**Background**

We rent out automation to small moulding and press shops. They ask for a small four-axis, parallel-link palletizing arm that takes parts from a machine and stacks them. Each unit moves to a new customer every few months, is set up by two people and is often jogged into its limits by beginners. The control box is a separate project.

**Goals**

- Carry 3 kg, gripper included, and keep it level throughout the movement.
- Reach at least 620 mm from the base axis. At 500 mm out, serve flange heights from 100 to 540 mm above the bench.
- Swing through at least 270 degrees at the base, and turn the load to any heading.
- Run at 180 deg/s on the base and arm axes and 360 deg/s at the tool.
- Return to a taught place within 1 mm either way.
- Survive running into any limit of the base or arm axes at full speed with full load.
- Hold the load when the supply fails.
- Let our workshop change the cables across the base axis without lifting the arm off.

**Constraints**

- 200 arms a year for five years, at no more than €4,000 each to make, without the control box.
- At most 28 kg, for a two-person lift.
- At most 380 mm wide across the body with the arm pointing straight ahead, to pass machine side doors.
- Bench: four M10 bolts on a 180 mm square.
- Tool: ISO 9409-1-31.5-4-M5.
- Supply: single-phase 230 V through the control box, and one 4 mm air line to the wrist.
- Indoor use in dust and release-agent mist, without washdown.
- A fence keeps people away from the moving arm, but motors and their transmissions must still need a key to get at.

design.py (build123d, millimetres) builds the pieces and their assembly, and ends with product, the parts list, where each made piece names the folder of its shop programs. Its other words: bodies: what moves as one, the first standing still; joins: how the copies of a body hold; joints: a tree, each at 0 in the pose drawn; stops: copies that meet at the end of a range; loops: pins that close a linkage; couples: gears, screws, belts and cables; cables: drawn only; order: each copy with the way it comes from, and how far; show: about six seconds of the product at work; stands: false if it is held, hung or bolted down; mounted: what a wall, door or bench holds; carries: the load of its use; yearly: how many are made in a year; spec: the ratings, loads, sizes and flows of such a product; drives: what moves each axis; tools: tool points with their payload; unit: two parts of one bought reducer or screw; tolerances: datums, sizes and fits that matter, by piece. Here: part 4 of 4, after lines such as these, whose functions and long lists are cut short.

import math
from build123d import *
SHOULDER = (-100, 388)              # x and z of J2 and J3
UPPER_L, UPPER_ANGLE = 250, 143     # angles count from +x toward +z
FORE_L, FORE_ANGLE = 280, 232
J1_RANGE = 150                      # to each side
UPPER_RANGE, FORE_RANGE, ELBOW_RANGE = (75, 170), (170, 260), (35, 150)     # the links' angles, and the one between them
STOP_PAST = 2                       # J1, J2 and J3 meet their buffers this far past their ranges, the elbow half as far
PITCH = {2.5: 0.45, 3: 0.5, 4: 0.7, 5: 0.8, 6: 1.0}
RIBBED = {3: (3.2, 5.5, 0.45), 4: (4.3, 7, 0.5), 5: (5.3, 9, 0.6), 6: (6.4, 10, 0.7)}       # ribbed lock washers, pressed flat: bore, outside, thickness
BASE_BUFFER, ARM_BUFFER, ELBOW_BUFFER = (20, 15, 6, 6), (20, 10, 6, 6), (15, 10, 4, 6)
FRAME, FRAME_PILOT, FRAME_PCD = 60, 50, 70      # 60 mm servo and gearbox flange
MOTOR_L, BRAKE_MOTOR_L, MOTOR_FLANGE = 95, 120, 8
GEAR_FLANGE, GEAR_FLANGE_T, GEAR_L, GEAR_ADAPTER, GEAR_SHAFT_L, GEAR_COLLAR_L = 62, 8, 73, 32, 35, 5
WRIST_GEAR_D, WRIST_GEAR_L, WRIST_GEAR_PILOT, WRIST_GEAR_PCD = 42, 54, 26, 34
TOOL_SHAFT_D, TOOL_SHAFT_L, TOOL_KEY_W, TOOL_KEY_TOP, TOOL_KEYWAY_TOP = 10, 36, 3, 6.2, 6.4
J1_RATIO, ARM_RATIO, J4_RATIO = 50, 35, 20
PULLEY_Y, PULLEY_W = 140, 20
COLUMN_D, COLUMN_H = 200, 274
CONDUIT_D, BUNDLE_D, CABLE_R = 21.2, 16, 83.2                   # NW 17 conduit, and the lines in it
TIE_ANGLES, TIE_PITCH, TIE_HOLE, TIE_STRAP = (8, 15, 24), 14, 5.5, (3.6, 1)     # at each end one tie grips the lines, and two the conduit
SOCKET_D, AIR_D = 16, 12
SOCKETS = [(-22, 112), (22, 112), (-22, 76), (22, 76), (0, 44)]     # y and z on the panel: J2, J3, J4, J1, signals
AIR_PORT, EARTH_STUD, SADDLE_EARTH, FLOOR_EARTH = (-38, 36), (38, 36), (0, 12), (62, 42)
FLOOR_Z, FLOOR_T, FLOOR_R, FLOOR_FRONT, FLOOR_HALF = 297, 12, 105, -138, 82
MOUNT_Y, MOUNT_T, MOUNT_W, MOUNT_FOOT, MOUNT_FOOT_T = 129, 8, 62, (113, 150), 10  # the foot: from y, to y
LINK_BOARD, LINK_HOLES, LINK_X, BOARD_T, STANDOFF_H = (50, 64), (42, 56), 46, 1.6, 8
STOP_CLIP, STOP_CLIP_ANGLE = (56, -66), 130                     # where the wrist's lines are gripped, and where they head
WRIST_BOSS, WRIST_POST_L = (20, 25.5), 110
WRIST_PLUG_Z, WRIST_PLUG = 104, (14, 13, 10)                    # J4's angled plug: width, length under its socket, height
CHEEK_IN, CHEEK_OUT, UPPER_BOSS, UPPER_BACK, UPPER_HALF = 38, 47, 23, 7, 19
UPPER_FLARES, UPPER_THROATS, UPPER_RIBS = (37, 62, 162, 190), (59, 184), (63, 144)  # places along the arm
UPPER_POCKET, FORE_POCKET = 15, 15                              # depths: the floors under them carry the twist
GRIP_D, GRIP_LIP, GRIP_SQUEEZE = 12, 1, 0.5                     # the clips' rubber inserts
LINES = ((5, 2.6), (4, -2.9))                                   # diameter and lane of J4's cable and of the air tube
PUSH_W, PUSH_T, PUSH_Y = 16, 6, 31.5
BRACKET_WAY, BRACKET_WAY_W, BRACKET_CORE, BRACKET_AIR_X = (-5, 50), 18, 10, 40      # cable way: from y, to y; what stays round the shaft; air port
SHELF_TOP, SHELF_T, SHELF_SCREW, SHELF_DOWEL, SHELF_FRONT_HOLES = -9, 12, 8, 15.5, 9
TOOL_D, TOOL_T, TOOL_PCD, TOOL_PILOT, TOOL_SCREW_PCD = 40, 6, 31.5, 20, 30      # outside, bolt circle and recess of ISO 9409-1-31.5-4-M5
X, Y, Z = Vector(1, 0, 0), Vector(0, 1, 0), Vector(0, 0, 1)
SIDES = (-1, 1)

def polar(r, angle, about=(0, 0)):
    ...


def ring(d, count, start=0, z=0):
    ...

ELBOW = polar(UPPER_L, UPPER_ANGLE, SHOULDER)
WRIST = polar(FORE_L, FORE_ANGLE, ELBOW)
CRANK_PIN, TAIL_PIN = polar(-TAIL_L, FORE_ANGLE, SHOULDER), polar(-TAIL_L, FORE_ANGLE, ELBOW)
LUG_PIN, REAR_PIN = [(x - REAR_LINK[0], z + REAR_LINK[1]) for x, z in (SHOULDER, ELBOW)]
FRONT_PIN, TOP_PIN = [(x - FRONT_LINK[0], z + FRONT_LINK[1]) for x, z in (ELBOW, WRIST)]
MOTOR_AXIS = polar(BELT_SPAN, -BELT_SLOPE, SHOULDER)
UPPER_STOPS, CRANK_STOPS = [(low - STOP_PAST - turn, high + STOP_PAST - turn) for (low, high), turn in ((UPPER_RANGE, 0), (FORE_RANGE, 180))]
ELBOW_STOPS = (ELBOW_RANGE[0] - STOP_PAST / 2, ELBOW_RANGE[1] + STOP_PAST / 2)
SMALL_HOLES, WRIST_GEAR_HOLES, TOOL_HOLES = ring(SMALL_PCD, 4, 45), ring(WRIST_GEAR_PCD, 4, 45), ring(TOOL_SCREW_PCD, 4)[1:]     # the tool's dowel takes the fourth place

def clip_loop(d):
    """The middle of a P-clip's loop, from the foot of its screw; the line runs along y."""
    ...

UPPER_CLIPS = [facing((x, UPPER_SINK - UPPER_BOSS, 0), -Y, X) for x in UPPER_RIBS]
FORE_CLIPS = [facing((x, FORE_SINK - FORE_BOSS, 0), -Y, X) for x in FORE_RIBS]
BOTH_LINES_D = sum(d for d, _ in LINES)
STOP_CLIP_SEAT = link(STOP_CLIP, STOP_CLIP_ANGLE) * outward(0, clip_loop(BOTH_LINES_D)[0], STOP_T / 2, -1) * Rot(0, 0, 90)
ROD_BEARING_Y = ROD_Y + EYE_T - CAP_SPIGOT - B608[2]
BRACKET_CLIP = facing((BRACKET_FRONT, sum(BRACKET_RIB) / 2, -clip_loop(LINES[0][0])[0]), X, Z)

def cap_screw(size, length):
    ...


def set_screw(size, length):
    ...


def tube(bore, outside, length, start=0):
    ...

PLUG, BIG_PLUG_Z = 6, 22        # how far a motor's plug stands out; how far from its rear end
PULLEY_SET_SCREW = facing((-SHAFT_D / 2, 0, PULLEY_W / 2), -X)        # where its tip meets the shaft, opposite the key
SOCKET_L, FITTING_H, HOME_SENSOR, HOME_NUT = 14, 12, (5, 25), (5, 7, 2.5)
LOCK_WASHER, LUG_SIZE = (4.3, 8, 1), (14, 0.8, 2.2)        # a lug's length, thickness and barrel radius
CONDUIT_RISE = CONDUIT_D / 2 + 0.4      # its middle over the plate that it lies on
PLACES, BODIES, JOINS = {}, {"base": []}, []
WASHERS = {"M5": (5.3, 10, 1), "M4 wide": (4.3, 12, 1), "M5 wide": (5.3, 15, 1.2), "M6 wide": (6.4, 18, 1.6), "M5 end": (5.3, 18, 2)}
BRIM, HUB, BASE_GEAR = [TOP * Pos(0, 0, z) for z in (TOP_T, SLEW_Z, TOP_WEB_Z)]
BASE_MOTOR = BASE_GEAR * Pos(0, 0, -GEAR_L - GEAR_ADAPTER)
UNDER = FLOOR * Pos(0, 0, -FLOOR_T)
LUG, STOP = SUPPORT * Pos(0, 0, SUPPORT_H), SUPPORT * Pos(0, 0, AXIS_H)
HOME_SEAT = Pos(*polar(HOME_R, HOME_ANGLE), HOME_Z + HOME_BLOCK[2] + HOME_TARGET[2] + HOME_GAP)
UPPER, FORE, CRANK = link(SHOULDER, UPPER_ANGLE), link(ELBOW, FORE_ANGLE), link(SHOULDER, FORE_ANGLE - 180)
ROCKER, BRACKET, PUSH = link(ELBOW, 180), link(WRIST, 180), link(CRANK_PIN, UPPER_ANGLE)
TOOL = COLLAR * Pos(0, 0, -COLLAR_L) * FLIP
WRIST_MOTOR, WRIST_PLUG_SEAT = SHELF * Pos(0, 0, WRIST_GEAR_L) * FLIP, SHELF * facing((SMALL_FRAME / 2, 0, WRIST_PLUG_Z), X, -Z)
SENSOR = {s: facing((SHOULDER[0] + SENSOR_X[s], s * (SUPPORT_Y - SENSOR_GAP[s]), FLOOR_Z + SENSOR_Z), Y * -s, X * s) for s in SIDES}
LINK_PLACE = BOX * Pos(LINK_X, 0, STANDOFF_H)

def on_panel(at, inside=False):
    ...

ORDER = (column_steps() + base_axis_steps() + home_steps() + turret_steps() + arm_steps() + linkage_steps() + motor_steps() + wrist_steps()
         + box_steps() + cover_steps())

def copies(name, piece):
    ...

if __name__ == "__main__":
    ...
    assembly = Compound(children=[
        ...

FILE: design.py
        *copies("Screw M4x20", cap_screw(4, 20)),  # Screw M4x20
        *copies("Screw M5x16", cap_screw(5, 16)),  # Screw M5x16
        *copies("Screw M5x20", cap_screw(5, 20)),  # Screw M5x20
        *copies("Screw M5x25", cap_screw(5, 25)),  # Screw M5x25
        *copies("Screw M5x40", cap_screw(5, 40)),  # Screw M5x40
        *copies("Screw M6x16", cap_screw(6, 16)),  # Screw M6x16
        *copies("Set screw M3x3", set_screw(3, 3)),  # Set screw M3x3
        *copies("Set screw M4x10", set_screw(4, 10)),  # Set screw M4x10
        *copies("Set screw M4x12", set_screw(4, 12)),  # Set screw M4x12
        *copies("Set screw M4x6", set_screw(4, 6)),  # Set screw M4x6
        *copies("Set screw M5x16", set_screw(5, 16)),  # Set screw M5x16
        *copies("Ribbed lock washer M3", tube(*RIBBED[3])),  # Ribbed lock washer M3
        *copies("Ribbed lock washer M4", tube(*RIBBED[4])),  # Ribbed lock washer M4
        *copies("Ribbed lock washer M5", tube(*RIBBED[5])),  # Ribbed lock washer M5
        *copies("Ribbed lock washer M6", tube(*RIBBED[6])),  # Ribbed lock washer M6
        *copies("Washer M4 wide", tube(*WASHERS["M4 wide"])),  # Washer M4 wide
        *copies("Washer M5 wide", tube(*WASHERS["M5 wide"])),  # Washer M5 wide
        *copies("Washer M5", tube(*WASHERS["M5"])),  # Washer M5
        *copies("Washer M5 end", tube(*WASHERS["M5 end"])),  # Washer M5 end
        *copies("Washer M6 wide", tube(*WASHERS["M6 wide"])),  # Washer M6 wide
    ])


# ================================================================ cables
def at(frame, *point):
    return (frame * Pos(*point)).position


def way(body, point, direction):
    return [body, [round(v, 1) for v in point], [round(v, 3) for v in Vector(direction).normalized()]]


def on_link(body, frame, point, direction=(1, 0, 0)):
    return way(body, at(frame, *point), at(frame, *direction) - frame.position)


# J1's harness runs in a corrugated conduit that stands as a rolling U between the top plate's hat and the column. It lies on the brim, rises
# in a bend of R58 (8 d of the servo cables, the column's curve included), and holds its upper run, 230 mm at most, under the floor. To change it,
# take off the hood and the turret's covers, unplug its lines, cut the ties and draw it up through the floor's slot.
LOOP_LOW, LOOP_HIGH = BRIM.position.Z + CONDUIT_RISE, UNDER.position.Z - CONDUIT_RISE
LOOP_R, LOOP_LONG = (LOOP_HIGH - LOOP_LOW) / 2, 72      # the half axes of the U
LOOP_ANGLE, LOOP_END, CONDUIT_END, ENTRY_R, EXIT_R = 105, TIE_ANGLES[0] - 3, TIE_ANGLES[1] - 3, 40, 26
BUNDLE = {"J2": (-3.55, 0), "J3": (3.55, 0), "J4": (0, -4.9), "air": (0, 4.25),         # each line's place in the conduit: outward, and toward the inside of the U
          "J1 home": (-4.05, -5.05), "J2 home": (-3.6, 5.05), "J3 home": (3.6, 5.05), "earth": (4.05, -5.05)}


def in_conduit(body, lane, angle, z, climb, along=0):
    """A point of a line in the gap round the hat. climb: its heading, from 0 (round the column) through 90 (up) to 180 (back)."""
    (out, inside), (c, s) = lane, polar(1, climb)
    angle += math.degrees((along - inside * s) / CABLE_R)
    return way(body, (*polar(CABLE_R + out, angle), z + inside * c), (*polar(c, angle + 90), s))


def rolling_loop(lane, end):
    run = [end + (LOOP_ANGLE - end) * k / 3 for k in range(4)]
    bend = [(LOOP_ANGLE, LOOP_LOW + LOOP_R * (1 - c), math.degrees(math.atan2(LOOP_R * s, LOOP_LONG * c)), LOOP_LONG * s)
            for c, s in [polar(1, angle) for angle in range(30, 180, 30)]]
    return ([in_conduit("base", lane, angle, LOOP_LOW, 0) for angle in run] + [in_conduit("base", lane, *point) for point in bend]
            + [in_conduit("turret", lane, angle, LOOP_HIGH, 180) for angle in reversed(run)])


def through_base(name):
    """From the rear box through the upper window, along the conduit, and up through the turret floor."""
    out, inside = lane = BUNDLE[name]
    centre = polar(CABLE_R + ENTRY_R, LOOP_END)
    entry = [way("base", (*polar(out - ENTRY_R, LOOP_END + turn, centre), LOOP_LOW + inside), (*polar(1, LOOP_END + 90 + turn), 0)) for turn in (70, 35)]
    return entry + rolling_loop(lane, LOOP_END) + [in_conduit("turret", lane, LOOP_END, LOOP_HIGH + EXIT_R, 90, -EXIT_R)]


def at_lug(body, number, sign):
    """The mouth of an earth lug's barrel; sign: 1 leaving it, -1 arriving."""
    return [on_link(body, PLACES["Earth lug"][number - 1], (LUG_SIZE[0], 0, LUG_SIZE[2]), (sign, 0, 0))]


def from_socket(at_panel):
    return [way("base", at(on_panel(at_panel), 0, 0, -SOCKET_L), -X)]


def from_board(x, y):
    return [way("base", at(LINK_PLACE, x, y, BOARD_T + 8), Z)]


def to_arm_motor(side):
    plug = Vector(MOTOR_AXIS[0] + FRAME / 2 + PLUG, side * (MOUNT_Y - BRAKE_MOTOR_L + BIG_PLUG_Z), MOTOR_AXIS[1])
    return [way("turret", plug, -X)]


def under_motor(y):
    return [way("turret", point, -X) for point in ((62, y, 316), (30, y, 303), (-30, y, 303))]


def along_arms(line, loop_r):
    """Gripped at the stop post and at all four ribs. It crosses the shoulder axis, so J2 asks for no length, and makes about three quarters of a turn round the elbow shaft
    in the gap beside the rocker: over the elbow's range J4's cable winds between R23 and R34 there, and the air tube between R17 and R28."""
    d, lane = LINES[line]
    side = math.copysign(1, lane)
    clip = STOP * STOP_CLIP_SEAT * Pos(clip_loop(BOTH_LINES_D)) * Pos(0, 0, -side * (BOTH_LINES_D - d) / 2)
    y, heading = clip.position.Y, (polar(1, STOP_CLIP_ANGLE)[0], 0, polar(1, STOP_CLIP_ANGLE)[1])
    ribs = lambda body, frame, seats: [on_link(body, frame * seat, (0, lane, GRIP_SQUEEZE - GRIP_D / 2)) for seat in seats]
    turn = lambda body, frame, x, angle, z: on_link(body, frame, (*polar(loop_r, angle, (x, 0)), side * z), (*polar(1, angle + 90), 0))
    return [way("turret", (10, y + 10, 308), (-1, -0.1, -0.2)), way("turret", (-20, y, 304), -X), way("turret", clip.position, heading),
            way("upper arm", (SHOULDER[0], y, SHOULDER[1]), Vector(heading) + Plane(UPPER).x_dir - Y * 0.15), *ribs("upper arm", UPPER, UPPER_CLIPS),
            on_link("upper arm", UPPER, (UPPER_THROATS[1], UPPER_POCKET - UPPER_BOSS - 3.5, side * 4), (1, 0, side * 0.1)),
            turn("upper arm", UPPER, UPPER_L, -90, 19.5), turn("upper arm", UPPER, UPPER_L, 0, 17.5),
            turn("forearm", FORE, 0, 180, 15), turn("forearm", FORE, 0, 260, 13), *ribs("forearm", FORE, FORE_CLIPS)]


def in_bracket(x, y, z, *direction):
    return on_link("wrist", BRACKET, (x, y, z), (*direction, 0))


BOARD_PLUGS = [(-14, -16), (-14, 0), (-14, 16), (14, 0)]        # J2, J1 and J3 sensors, and the signal socket
SENSOR_PLUG = (0, 5, BOARD_T + 8)
HYBRID, WIRE = "black rubber", "dark grey rubber"
CABLES = [
    (7, HYBRID, from_socket(SOCKETS[3]) + [way("base", (COLUMN_D / 2, 24, 60), (-1, 0.2, -0.3)),
                                           way("base", at(BASE_MOTOR, *polar(FRAME / 2 + PLUG, 45), BIG_PLUG_Z - MOTOR_L), (-1, -1, 0))]),
    (7, HYBRID, from_socket(SOCKETS[0]) + through_base("J2") + to_arm_motor(-1)),
    (7, HYBRID, from_socket(SOCKETS[1]) + [way("base", (156, 0, 132), (-0.52, -0.78, 0.34))] + through_base("J3") + [way("turret", (82, 8, 334), (-0.3, 1, 0.3))] + to_arm_motor(1)),
    # 150 mm of J4's cable hang as a U between the forearm's last clip and the bracket's; with the forearm raised 140 are needed
    (5, HYBRID, from_socket(SOCKETS[2]) + through_base("J4") + [way("turret", (62, -6, 322), (-1, 0.3, 0))] + along_arms(0, 28)
     + [in_bracket(-2, 14, 3, 1, -0.3), in_bracket(28, 9, 4, 1, 0.15), on_link("wrist", BRACKET * BRACKET_CLIP, clip_loop(LINES[0][0]), (0, -1, 0)),
        on_link("wrist", WRIST_PLUG_SEAT, (WRIST_PLUG[1], 0, WRIST_PLUG[2] - LINES[0][0] / 2), (-1, 0, 0))]),
    # the air tube arches over to its fitting with 125 mm, of which it needs 115
    (4, WIRE, from_socket(AIR_PORT) + [way("base", (160, -42, 95), (-0.3, 0, 1))] + through_base("air") + [way("turret", (62, -12, 316), (-1, 0.2, 0))] + along_arms(1, 22)
     + [in_bracket(-14, 24, -4, 1, 0.2), in_bracket(22, 38, -3, 1, 0), in_bracket(BRACKET_AIR_X, SHELF_TOP + FITTING_H, 0, 0, -1)]),
    (3, WIRE, from_board(*BOARD_PLUGS[0]) + [way("base", (150, -36, 100), Z)] + through_base("J2 home") + under_motor(-24)
     + [way("turret", (-80, -17, 316), (-1, 0.1, 0.3)), way("turret", (-112, -13, 321), (-1, -0.1, 0.2)), way("turret", at(SENSOR[-1], *SENSOR_PLUG), -Y)]),
    (3, WIRE, from_board(*BOARD_PLUGS[2]) + [way("base", (155, -28, 100), Z)] + through_base("J3 home") + under_motor(-28)
     + [way("turret", (-64, -12, 312), (0, 1, 0.6)), way("turret", at(SENSOR[1], *SENSOR_PLUG), Y)]),
    (3, WIRE, from_board(*BOARD_PLUGS[1]) + [way("base", (150, -31, 100), Z)] + through_base("J1 home") + under_motor(-32)
     + [way("turret", (-88, -24, 322), (-1, 0.2, 0)), way("turret", at(HOME_SEAT, 0, 0, HOME_SENSOR[1]), -Z)]),
    (4, WIRE, from_socket(SOCKETS[4]) + [way("base", at(LINK_PLACE, *BOARD_PLUGS[3], BOARD_T + 8), -Z)]),
    (3, "green rubber", at_lug("base", 4, 1) + [way("base", (165, 40, 30), (-1, 0, 0.6)), way("base", (122, 8, 50), (-1, -0.5, 0))] + at_lug("base", 1, -1)),
    (3, "green rubber", at_lug("base", 3, 1) + [way("base", (170, 0, 100), (-0.5, -1, 0.7))] + through_base("earth") + [way("turret", (72, -4, 314), (-0.5, 1, 0))] + at_lug("turret", 2, -1)),
    (3, "green rubber", at_lug("base", 5, 1) + [way("base", (180, 14, 44), -X), way("base", (150, 38, 70), Z), way("base", (150, 38, 125), Z), way("base", (175, 12, 143), (0.3, -1, 0.3))]
     + at_lug("base", 6, -1)),
    (CONDUIT_D, "black plastic", rolling_loop((0, 0), CONDUIT_END)),
]

# ================================================================ product
SILVER, BLACK, SMOKED = "aluminium", "black anodised", "#222128 plastic"
AL, AL_HARD, AL_SHEET = "aluminium 6061-T6", "aluminium 7075-T6", "aluminium 5052-H32"
STEEL, ALLOY, STAINLESS, SHEET = "steel C45", "alloy steel 42CrMo4", "stainless steel 303", "steel DC01"
MADE = {
    (AL, SILVER): ["Column", "Top plate", "Inner clamp ring", "Box post", "Home bracket", "Wrist bracket", "Wrist shelf"],
    (AL, BLACK): ["Base plate", "Saddle plate", "Turret floor", "Near support", "Far support", "Rod lug", "Stop post", "Crank pedestal", "Motor mount", "Tension block",
                  "Rear rod", "Front rod", "Rocker retainer", "Rod sleeve", "Elbow cap", "Wrist cap", "Rod cap", "Output sleeve", "Tool collar"],
    (AL_HARD, SILVER): ["Base hub", "Stop dog", "Outer clamp ring", "Upper arm", "Forearm"], (AL_HARD, BLACK): ["Rocker", "Drive rod", "Crank"],
    (AL_SHEET, SILVER): ["Cable clip"], (SHEET, "#333335 paint"): ["Box hood", "Socket panel"],
    (STEEL, "blackened steel"): ["Output hub"],
    (ALLOY, "zinc steel"): ["Rod pin", "Crank pin", "Tail pin", "Elbow shaft", "Wrist shaft", "Top pin", "Shaft spacer"],
    (STAINLESS, "stainless steel"): ["Rocker spacer", "Hub spacer", "Tail plug", "Tool plate"],
    ("PC", SMOKED): ["Near turret cover", "Far turret cover", "Wrist cover"],
    ("FR4", "green plastic"): ["Sensor board", "Interface board"],
}


def thread(d, start, end, male=False, pitch=None):
    return {"male": male, "d": d, "pitch": pitch or PITCH[d], "from": list(start), "to": list(end)}


def threads_at(holes, d, z, depth):
    return [thread(d, at(h, 0, 0, z), at(h, 0, 0, z + depth)) for h in holes]


def unit(name, finish, material="steel", **parts):
    """The parts of one bought unit: each with its grams, and its threads if it has any."""
    return {piece.replace("_", " "): {"bought": name, "finish": finish, "material": material, "grams": grams, **({"threads": taps[0]} if taps else {})}
            for piece, (grams, *taps) in parts.items()}


STANDARDS = {"Screw": "ISO4762", "Button screw": "ISO7380", "Set screw": "ISO4026", "Dowel": "ISO2338"}
SOCKET_THREAD = [thread(SOCKET_D, (0, 0, 0), (0, 0, -SOCKET_L), True, 1)]
BOUGHT = {
    **{name: {"bought": f"{STANDARDS[kind]} {size}", "finish": "steel" if kind == "Dowel" else "blackened steel"}
       for name in PLACES for kind, _, size in [name.rpartition(" ")] if kind in STANDARDS},
    **{name: {"bought": f"BEARING {name.split()[1]}"} for name in PLACES if name.startswith("Bearing")},
    "Washer M5": {"bought": "ISO7089 M5"}, "Nut M4": {"bought": "ISO4032 M4"},
    "Insert M3": {"bought": "INSERT M3x4"}, "Standoff": {"bought": "STANDOFF M3x8"}, "Earth stud": {"bought": "STUD M4x10"}, "Magnet": {"bought": "MAGNET 6x3"},
    **unit("flanged plain bearing bush 8 x 10 x 7.5, steel-backed PTFE", "steel", Eye_bush=(2.2,)),
    **unit("plain bearing bush 18 x 20 x 10, steel-backed PTFE", "steel", Crank_bush=(4.5,)),
    **unit("plain bearing bush 25 x 28, steel-backed PTFE, cut to 8", "steel", Hub_bush=(7.6,)),
    **{f"{kind} {d}x{h}": {"bought": f"polyurethane buffer {d} x {h}, {shore} Shore A, with stud M{stud}x{length}", "finish": "black rubber", "material": "TPU", "grams": grams,
                           "threads": [thread(stud, (0, 0, 0), (0, 0, -length), True)]}
       for kind, (d, h, stud, length), shore, grams in (("Buffer", BASE_BUFFER, 90, 10), ("Buffer", ARM_BUFFER, 90, 8), ("Hard buffer", ARM_BUFFER, 95, 8), ("Buffer", ELBOW_BUFFER, 90, 4))},
    **unit("self-centring keyless locking bush 14 x 28 x 22, 95 N m, with six M4 clamping screws", "steel", Locking_bush=(82,)),
    **unit("shaft end washer 5.3 x 18 x 2", "zinc steel", Washer_M5_end=(3.6,)),
    **unit("large washer DIN 9021 4.3", "zinc steel", Washer_M4_wide=(0.8,)), **unit("large washer DIN 9021 5.3", "zinc steel", Washer_M5_wide=(1.5,)),
    **unit("large washer DIN 9021 6.4", "zinc steel", Washer_M6_wide=(2.8,)),
    **unit("graded shim ring 8 x 12, about 1.8 thick", "steel", Shim_8=(0.9,)), **unit("graded shim ring 12 x 15.5, about 1.8 thick", "steel", Shim_12=(1,)),
    **unit("graded shim ring 15 x 19, about 1 thick", "steel", Shim_15=(0.8,)),
    **unit("spacer sleeve 3.2 x 6 x 5", "black plastic", "PA6", Board_spacer_5=(0.12,)), **unit("spacer sleeve 3.2 x 6 x 25", "black plastic", "PA6", Board_spacer_25=(0.6,)),
    **unit("sealed crossed-roller bearing RB8016 80 x 120 x 16", "steel", Slewing_bearing_inner_ring=(310,), Slewing_bearing_outer_ring=(390,)),
    **unit("AC servo motor 60 mm 220 V 400 W 1.27 N m 3000 rpm with thermal protector and 17-bit multi-turn absolute encoder", "black paint", Base_motor_case=(880,), Base_motor_rotor=(270,)),
    **unit("AC servo motor 60 mm 220 V 400 W 1.27 N m 3000 rpm with 24 V brake, thermal protector and 17-bit multi-turn absolute encoder", "black paint", Arm_motor_case=(1150,), Arm_motor_rotor=(330,)),
    **unit("AC servo motor 40 mm 220 V 50 W 0.16 N m 3000 rpm with thermal protector and 17-bit multi-turn absolute encoder", "black paint", Wrist_motor_case=(260,), Wrist_motor_rotor=(70,)),
    **unit("helical planetary gearbox 60 mm 50:1 with motor adapter and smooth output shaft", "dark grey paint", Base_gearbox_output=(300,), Base_gearbox_input=(190,),
           Base_gearbox_housing=(660, threads_at(ring(FRAME_PCD, 4), 5, -GEAR_L - GEAR_ADAPTER, 12))),
    **unit("helical planetary gearbox 60 mm 35:1 with input shaft", "dark grey paint", Arm_gearbox_housing=(520,), Arm_gearbox_output=(300, threads_at([Pos()], 5, GEAR_SHAFT_L, -12.5)), Arm_gearbox_input=(180,)),
    **unit("helical planetary gearbox 42 mm 20:1 with keyed input hub", "dark grey paint", Wrist_gearbox_output=(70, threads_at([Pos()], 4, TOOL_SHAFT_L, -10)), Wrist_gearbox_input=(40,),
           Wrist_gearbox_housing=(210, threads_at(WRIST_GEAR_HOLES, 4, 0, -11) + threads_at(SMALL_HOLES, 4, -WRIST_GEAR_L, 9))),
    **unit("timing pulley HTD 5M-15 20 teeth bore 14 with keyway and flanges", "aluminium", "aluminium", Motor_pulley=(30, threads_at([PULLEY_SET_SCREW], 4, 0, 6.2))),
    **unit("timing pulley HTD 5M-15 30 teeth bore 14 with keyway, without flanges", "aluminium", "aluminium", Gearbox_pulley=(78, threads_at([PULLEY_SET_SCREW], 4, 0, 14))),
    **unit("timing belt HTD 355-5M-15", "black rubber", "rubber", Belt=(20,)),
    **unit("ring terminal M4 for 1.5 mm2 earth wire", "zinc steel", "copper", Earth_lug=(1.2,)),
    **unit("serrated lock washer DIN 6798 4.3", "zinc steel", Lock_washer=(0.25,)),
    **{f"Ribbed lock washer M{size}": {"bought": "ribbed conical lock washer {} x {} x {}".format(*RIBBED[size]), "finish": "blackened steel", "material": "steel", "grams": grams}
       for size, grams in ((3, 0.055), (4, 0.095), (5, 0.19), (6, 0.25))},
    **unit("cable tie 3.6 x 140", "black plastic", "PA6", Cable_tie=(0.4,)), **unit("cable tie 3.6 x 150", "black plastic", "PA6", Conduit_tie=(0.45,)),
    **unit("slit slot-in cable grommet 12 x 12, two holes for 5 and 4 mm", "black rubber", "rubber", Cable_insert=(1.4,)),
    **{f"P-clip {d}": {"bought": f"P-clip for {d} mm, M3", "finish": "black plastic", "material": "PA6", "grams": grams} for d, grams in ((LINES[0][0], 0.4), (BOTH_LINES_D, 0.6))},
    **unit("angled hybrid servo plug 250 V 2 A, keyed, with latch", "black plastic", "PBT-GF30", Motor_plug=(4,)),
    **unit("hexagon spacer M3 x 110, male-female", "black paint", "aluminium",
           Cover_post=(6.3, [thread(3, (0, 0, 0), (0, 0, -5), True), thread(3, (0, 0, WRIST_POST_L), (0, 0, WRIST_POST_L - 8))])),
    **unit("inductive proximity sensor M5x0.5 24 V NPN, range 1.5 mm, with axial lead", "stainless steel",
           Home_sensor=(3, [thread(HOME_SENSOR[0], (0, 0, 0), (0, 0, HOME_SENSOR[1]), True, 0.5)])),
    **unit("lock nut M5x0.5", "stainless steel", Sensor_nut=(0.45, [thread(HOME_NUT[0], (0, 0, 0), (0, 0, HOME_NUT[2]), pitch=0.5)])),
    **unit("hybrid servo panel socket M16 250 V 10 A, keyed", "chrome", "brass", Motor_socket=(24, SOCKET_THREAD)),
    **unit("signal panel socket M16 5-pole, keyed", "chrome", "brass", Signal_socket=(22, SOCKET_THREAD)),
    **unit("lock nut M16x1", "chrome", "brass", Socket_nut=(4, [thread(SOCKET_D, (0, 0, 0), (0, 0, 4), pitch=1)])),
    **unit("push-in bulkhead union M12x1 for 4 mm air tube", "chrome", "brass", Air_bulkhead=(14, [thread(AIR_D, (0, 0, 0), (0, 0, -SOCKET_L), True, 1)])),
    **unit("lock nut M12x1", "chrome", "brass", Bulkhead_nut=(1.9, [thread(AIR_D, (0, 0, 0), (0, 0, 4), pitch=1)])),
    **unit("push-in fitting M5 for 4 mm air tube", "chrome", "brass", Air_fitting=(4, [thread(5, (0, 0, 0), (0, 0, -4), True)])),
}


def hinge(name, on, moves, point, axis=(0, 1, 0), **more):
    return {"name": name, "type": "hinge", "on": on, "moves": moves, "at": list(point) if len(list(point)) == 3 else [point[0], 0, point[1]], "axis": list(axis), **more}


def loop(a, b, point, y):
    return {"between": [a, b], "at": [point[0], y, point[1]], "axis": [0, 1, 0]}


LEAN, DROOP = UPPER_ANGLE - 90, FORE_ANGLE - 180        # upper arm from upright, forearm below level
OPENING = UPPER_ANGLE - DROOP       # between the two arms
TOOL_POINT = list(at(TOOL, 0, 0, TOOL_T))
AXES = list(zip(SIDES, ("J2", "J3"), (1, 2)))

product = {
    "name": "Four-axis palletizing arm",
    "yearly": 200,
    "pieces": {**{name: {"folder": name.lower().replace(" ", "_"), "material": material, "finish": finish} for (material, finish), names in MADE.items() for name in names}, **BOUGHT},
    "bodies": BODIES,
    # Set screws, the shafts' end screws and all screws on moving links go in with medium threadlocker, which is not listed
    "joins": JOINS,
    # Each output hub is screwed to its link, and the dowel holes are drilled and reamed through both; the hub's are then opened to a slip fit,
    # and the two are marked as a pair.
    "tolerances": {"together": [["Upper arm", "Output hub"], ["Crank", "Output hub"]]},
    "joints": [
        hinge("J1", "base", "turret", (0, 0, FLOOR_Z), Z, range=[-J1_RANGE, J1_RANGE]),
        # J2 and J3 limit each other: the controller keeps the arms 35 to 150 degrees apart, and the elbow's buffers stand behind both limits.
        # Each range is given at one setting of the other joint
        hinge("J2", "turret", "upper arm", SHOULDER, range=[UPPER_ANGLE - a for a in reversed(UPPER_RANGE)], after={"J3": DROOP - 30}),
        hinge("J3", "turret", "crank", SHOULDER, range=[FORE_ANGLE - a for a in reversed(FORE_RANGE)], after={"J2": LEAN - 35}),
        hinge("J4", "wrist", "tool", TOOL_POINT, Z, range=[-180, 180]),
        hinge("elbow", "upper arm", "forearm", ELBOW), hinge("crank pin", "crank", "drive rod", (CRANK_PIN[0], PUSH_Y + PUSH_T / 2, CRANK_PIN[1])),
        hinge("rocker pivot", "upper arm", "rocker", ELBOW), hinge("lug pin", "turret", "rear rod", (LUG_PIN[0], -ROD_BEARING_Y, LUG_PIN[1])),
        hinge("wrist pivot", "forearm", "wrist", WRIST), hinge("front pin", "rocker", "front rod", (FRONT_PIN[0], ROD_BEARING_Y, FRONT_PIN[1])),
        hinge("J1 motor", "base", "J1 rotor", BASE_MOTOR.position, Z), hinge("J4 motor", "wrist", "J4 rotor", WRIST_MOTOR.position, Z),
        *[hinge(f"{axis} pulley", "turret", f"{axis} input", (SHOULDER[0], s * PULLEY_Y, SHOULDER[1])) for s, axis, _ in AXES],
        *[hinge(f"{axis} motor", "turret", f"{axis} rotor", (MOTOR_AXIS[0], s * MOUNT_Y, MOTOR_AXIS[1])) for s, axis, _ in AXES],
    ],
    "stops": [{"joint": joint, "at": at, "between": pair} for joint, at, pair in (
        ("J1", J1_RANGE + STOP_PAST, ["Buffer 20x15-1", "Outer clamp ring-1"]), ("J1", -J1_RANGE - STOP_PAST, ["Buffer 20x15-2", "Outer clamp ring-1"]),
        ("J2", UPPER_ANGLE - UPPER_STOPS[0], ["Upper arm-1", "Hard buffer 20x10-1"]), ("J2", UPPER_ANGLE - UPPER_STOPS[1], ["Upper arm-1", "Buffer 20x10-3"]),
        ("J3", DROOP - CRANK_STOPS[1], ["Crank-1", "Buffer 20x10-1"]), ("J3", DROOP - CRANK_STOPS[0], ["Crank-1", "Buffer 20x10-2"]),
        ("elbow", ELBOW_STOPS[0] - OPENING, ["Forearm-1", "Buffer 15x10-1"]), ("elbow", ELBOW_STOPS[1] - OPENING, ["Forearm-1", "Hard buffer 20x10-2"]))],
    "loops": [loop("drive rod", "forearm", TAIL_PIN, PUSH_Y + PUSH_T / 2), loop("rear rod", "rocker", REAR_PIN, -ROD_BEARING_Y), loop("front rod", "wrist", TOP_PIN, 0)],
    "couples": [
        {"follows": "J1 motor", "drive": "J1", "ratio": J1_RATIO, "between": ["Base gearbox input-1", "Base gearbox output-1"], "unit": True},
        *[{"follows": f"{axis} pulley", "drive": axis, "ratio": ARM_RATIO, "between": [f"Arm gearbox input-{n}", f"Arm gearbox output-{n}"], "unit": True} for _, axis, n in AXES],
        *[{"follows": f"{axis} motor", "drive": f"{axis} pulley", "between": [f"Motor pulley-{n}", f"Gearbox pulley-{n}"], "belt": f"Belt-{n}"} for _, axis, n in AXES],
        {"follows": "J4 motor", "drive": "J4", "ratio": J4_RATIO, "between": ["Wrist gearbox input-1", "Wrist gearbox output-1"], "unit": True},
    ],
    # The motors would give 57, 56 and 2.9 N m, and three times that for a moment. Each drive limits its current to the peak given here, and trips if
    # the rated torque is exceeded for long. These are the gearboxes' ratings, but for J3, which is set lower to spare the drive rod.
    "drives": [
        {"joint": "J1", "by": ["Base motor case-1", "Base motor rotor-1"], "rated": 25, "peak": 60, "speed": 180},
        {"joint": "J2", "by": ["Arm motor case-1", "Arm motor rotor-1"], "rated": 30, "peak": 60, "speed": 180, "brake": True},
        {"joint": "J3", "by": ["Arm motor case-2", "Arm motor rotor-2"], "rated": 25, "peak": 50, "speed": 180, "brake": True},
        {"joint": "J4", "by": ["Wrist motor case-1", "Wrist motor rotor-1"], "rated": 2.5, "peak": 7, "speed": 360},
    ],
    "tools": [{"on": "Tool plate-1", "at": TOOL_POINT, "payload_kg": 3}],
    # The control box stands apart: it holds the four drives, the 24 V supply, the encoders' battery, the safety relay and the stop button. The button ramps
    # all axes down (stop category 1), then cuts motor power and drops the brakes; without power the drives short the windings, so J1 and J4 don't coast.
    # Motor power: three phases to 220 V from each drive, limited to 3.0, 3.0, 2.5 and 1.7 A (J1 to J4); sockets 10 A, cores 0.5 mm2 (J4: 0.25).
    # Brakes of J2 and J3: 24 V, 0.3 A each, from their drives' brake outputs. Encoders: 5 V, 0.1 A each, 3.6 V from the battery, and a data pair, to their drives.
    # One hybrid cable a motor carries power, earth, brake and encoder from its own socket: cables 1 to 4 (J1, J2, J3, J4). They are made for continuous
    # flexing, and an earthed screen under the sheath lies between their live cores and the links.
    # All four encoders count turns, so the controller knows every angle at power-up and no axis searches for home.
    # Home sensors set the zeros after a change of battery, belt or motor, one axis at a time, jogged by hand. They take 24 V, 0.05 A from the signal
    # socket (cable 9) through the interface board's fuse; cables 6, 7 and 8 (J2, J3, J1) bring their outputs back to three inputs.
    # Cable 5 is the air tube to the wrist, switched by a valve in the control box; cables 10, 11 and 12 bond the panel's earth stud to the column, the turret and the hood.
    # Cable 13 is the polyamide conduit round cables 2 to 8 and 11 at J1.
    "cables": [{"d": d, "finish": finish, "through": points} for d, finish, points in CABLES],
    "order": ORDER,
    "show": [
        {"move": {"J1": -70, "J2": -12, "J3": -8}, "seconds": 1.2},
        {"move": {"J2": 28, "J3": 40}, "seconds": 1},
        {"move": {"J1": 85, "J4": -155}, "seconds": 1.6},
        {"move": {"J2": -20, "J3": 5, "J4": -65}, "seconds": 1.2},
        {"move": {"J1": 0, "J2": 0, "J3": 0, "J4": 0}, "seconds": 1.2},
    ],
    "carries": [{"on": ["Tool plate-1"], "newtons": 30}],
    "stands": False,
    "mounted": ["Base plate-1"],
    "spec": {"grams": 22000,
             "loads": [{"joint": joint, "newton_metres": torque} for joint, torque in (("J1", 25), ("J2", 30), ("J3", 25), ("J4", 2.5))]
             + [{"on": "Tool plate-1", "newtons": 110, "way": [0, 1, 0]}],      # J1 braking with its peak torque
             "mates": [["Tool plate-1", "PCD 31.5"], ["Base plate-1", "holes 180"]]},
}
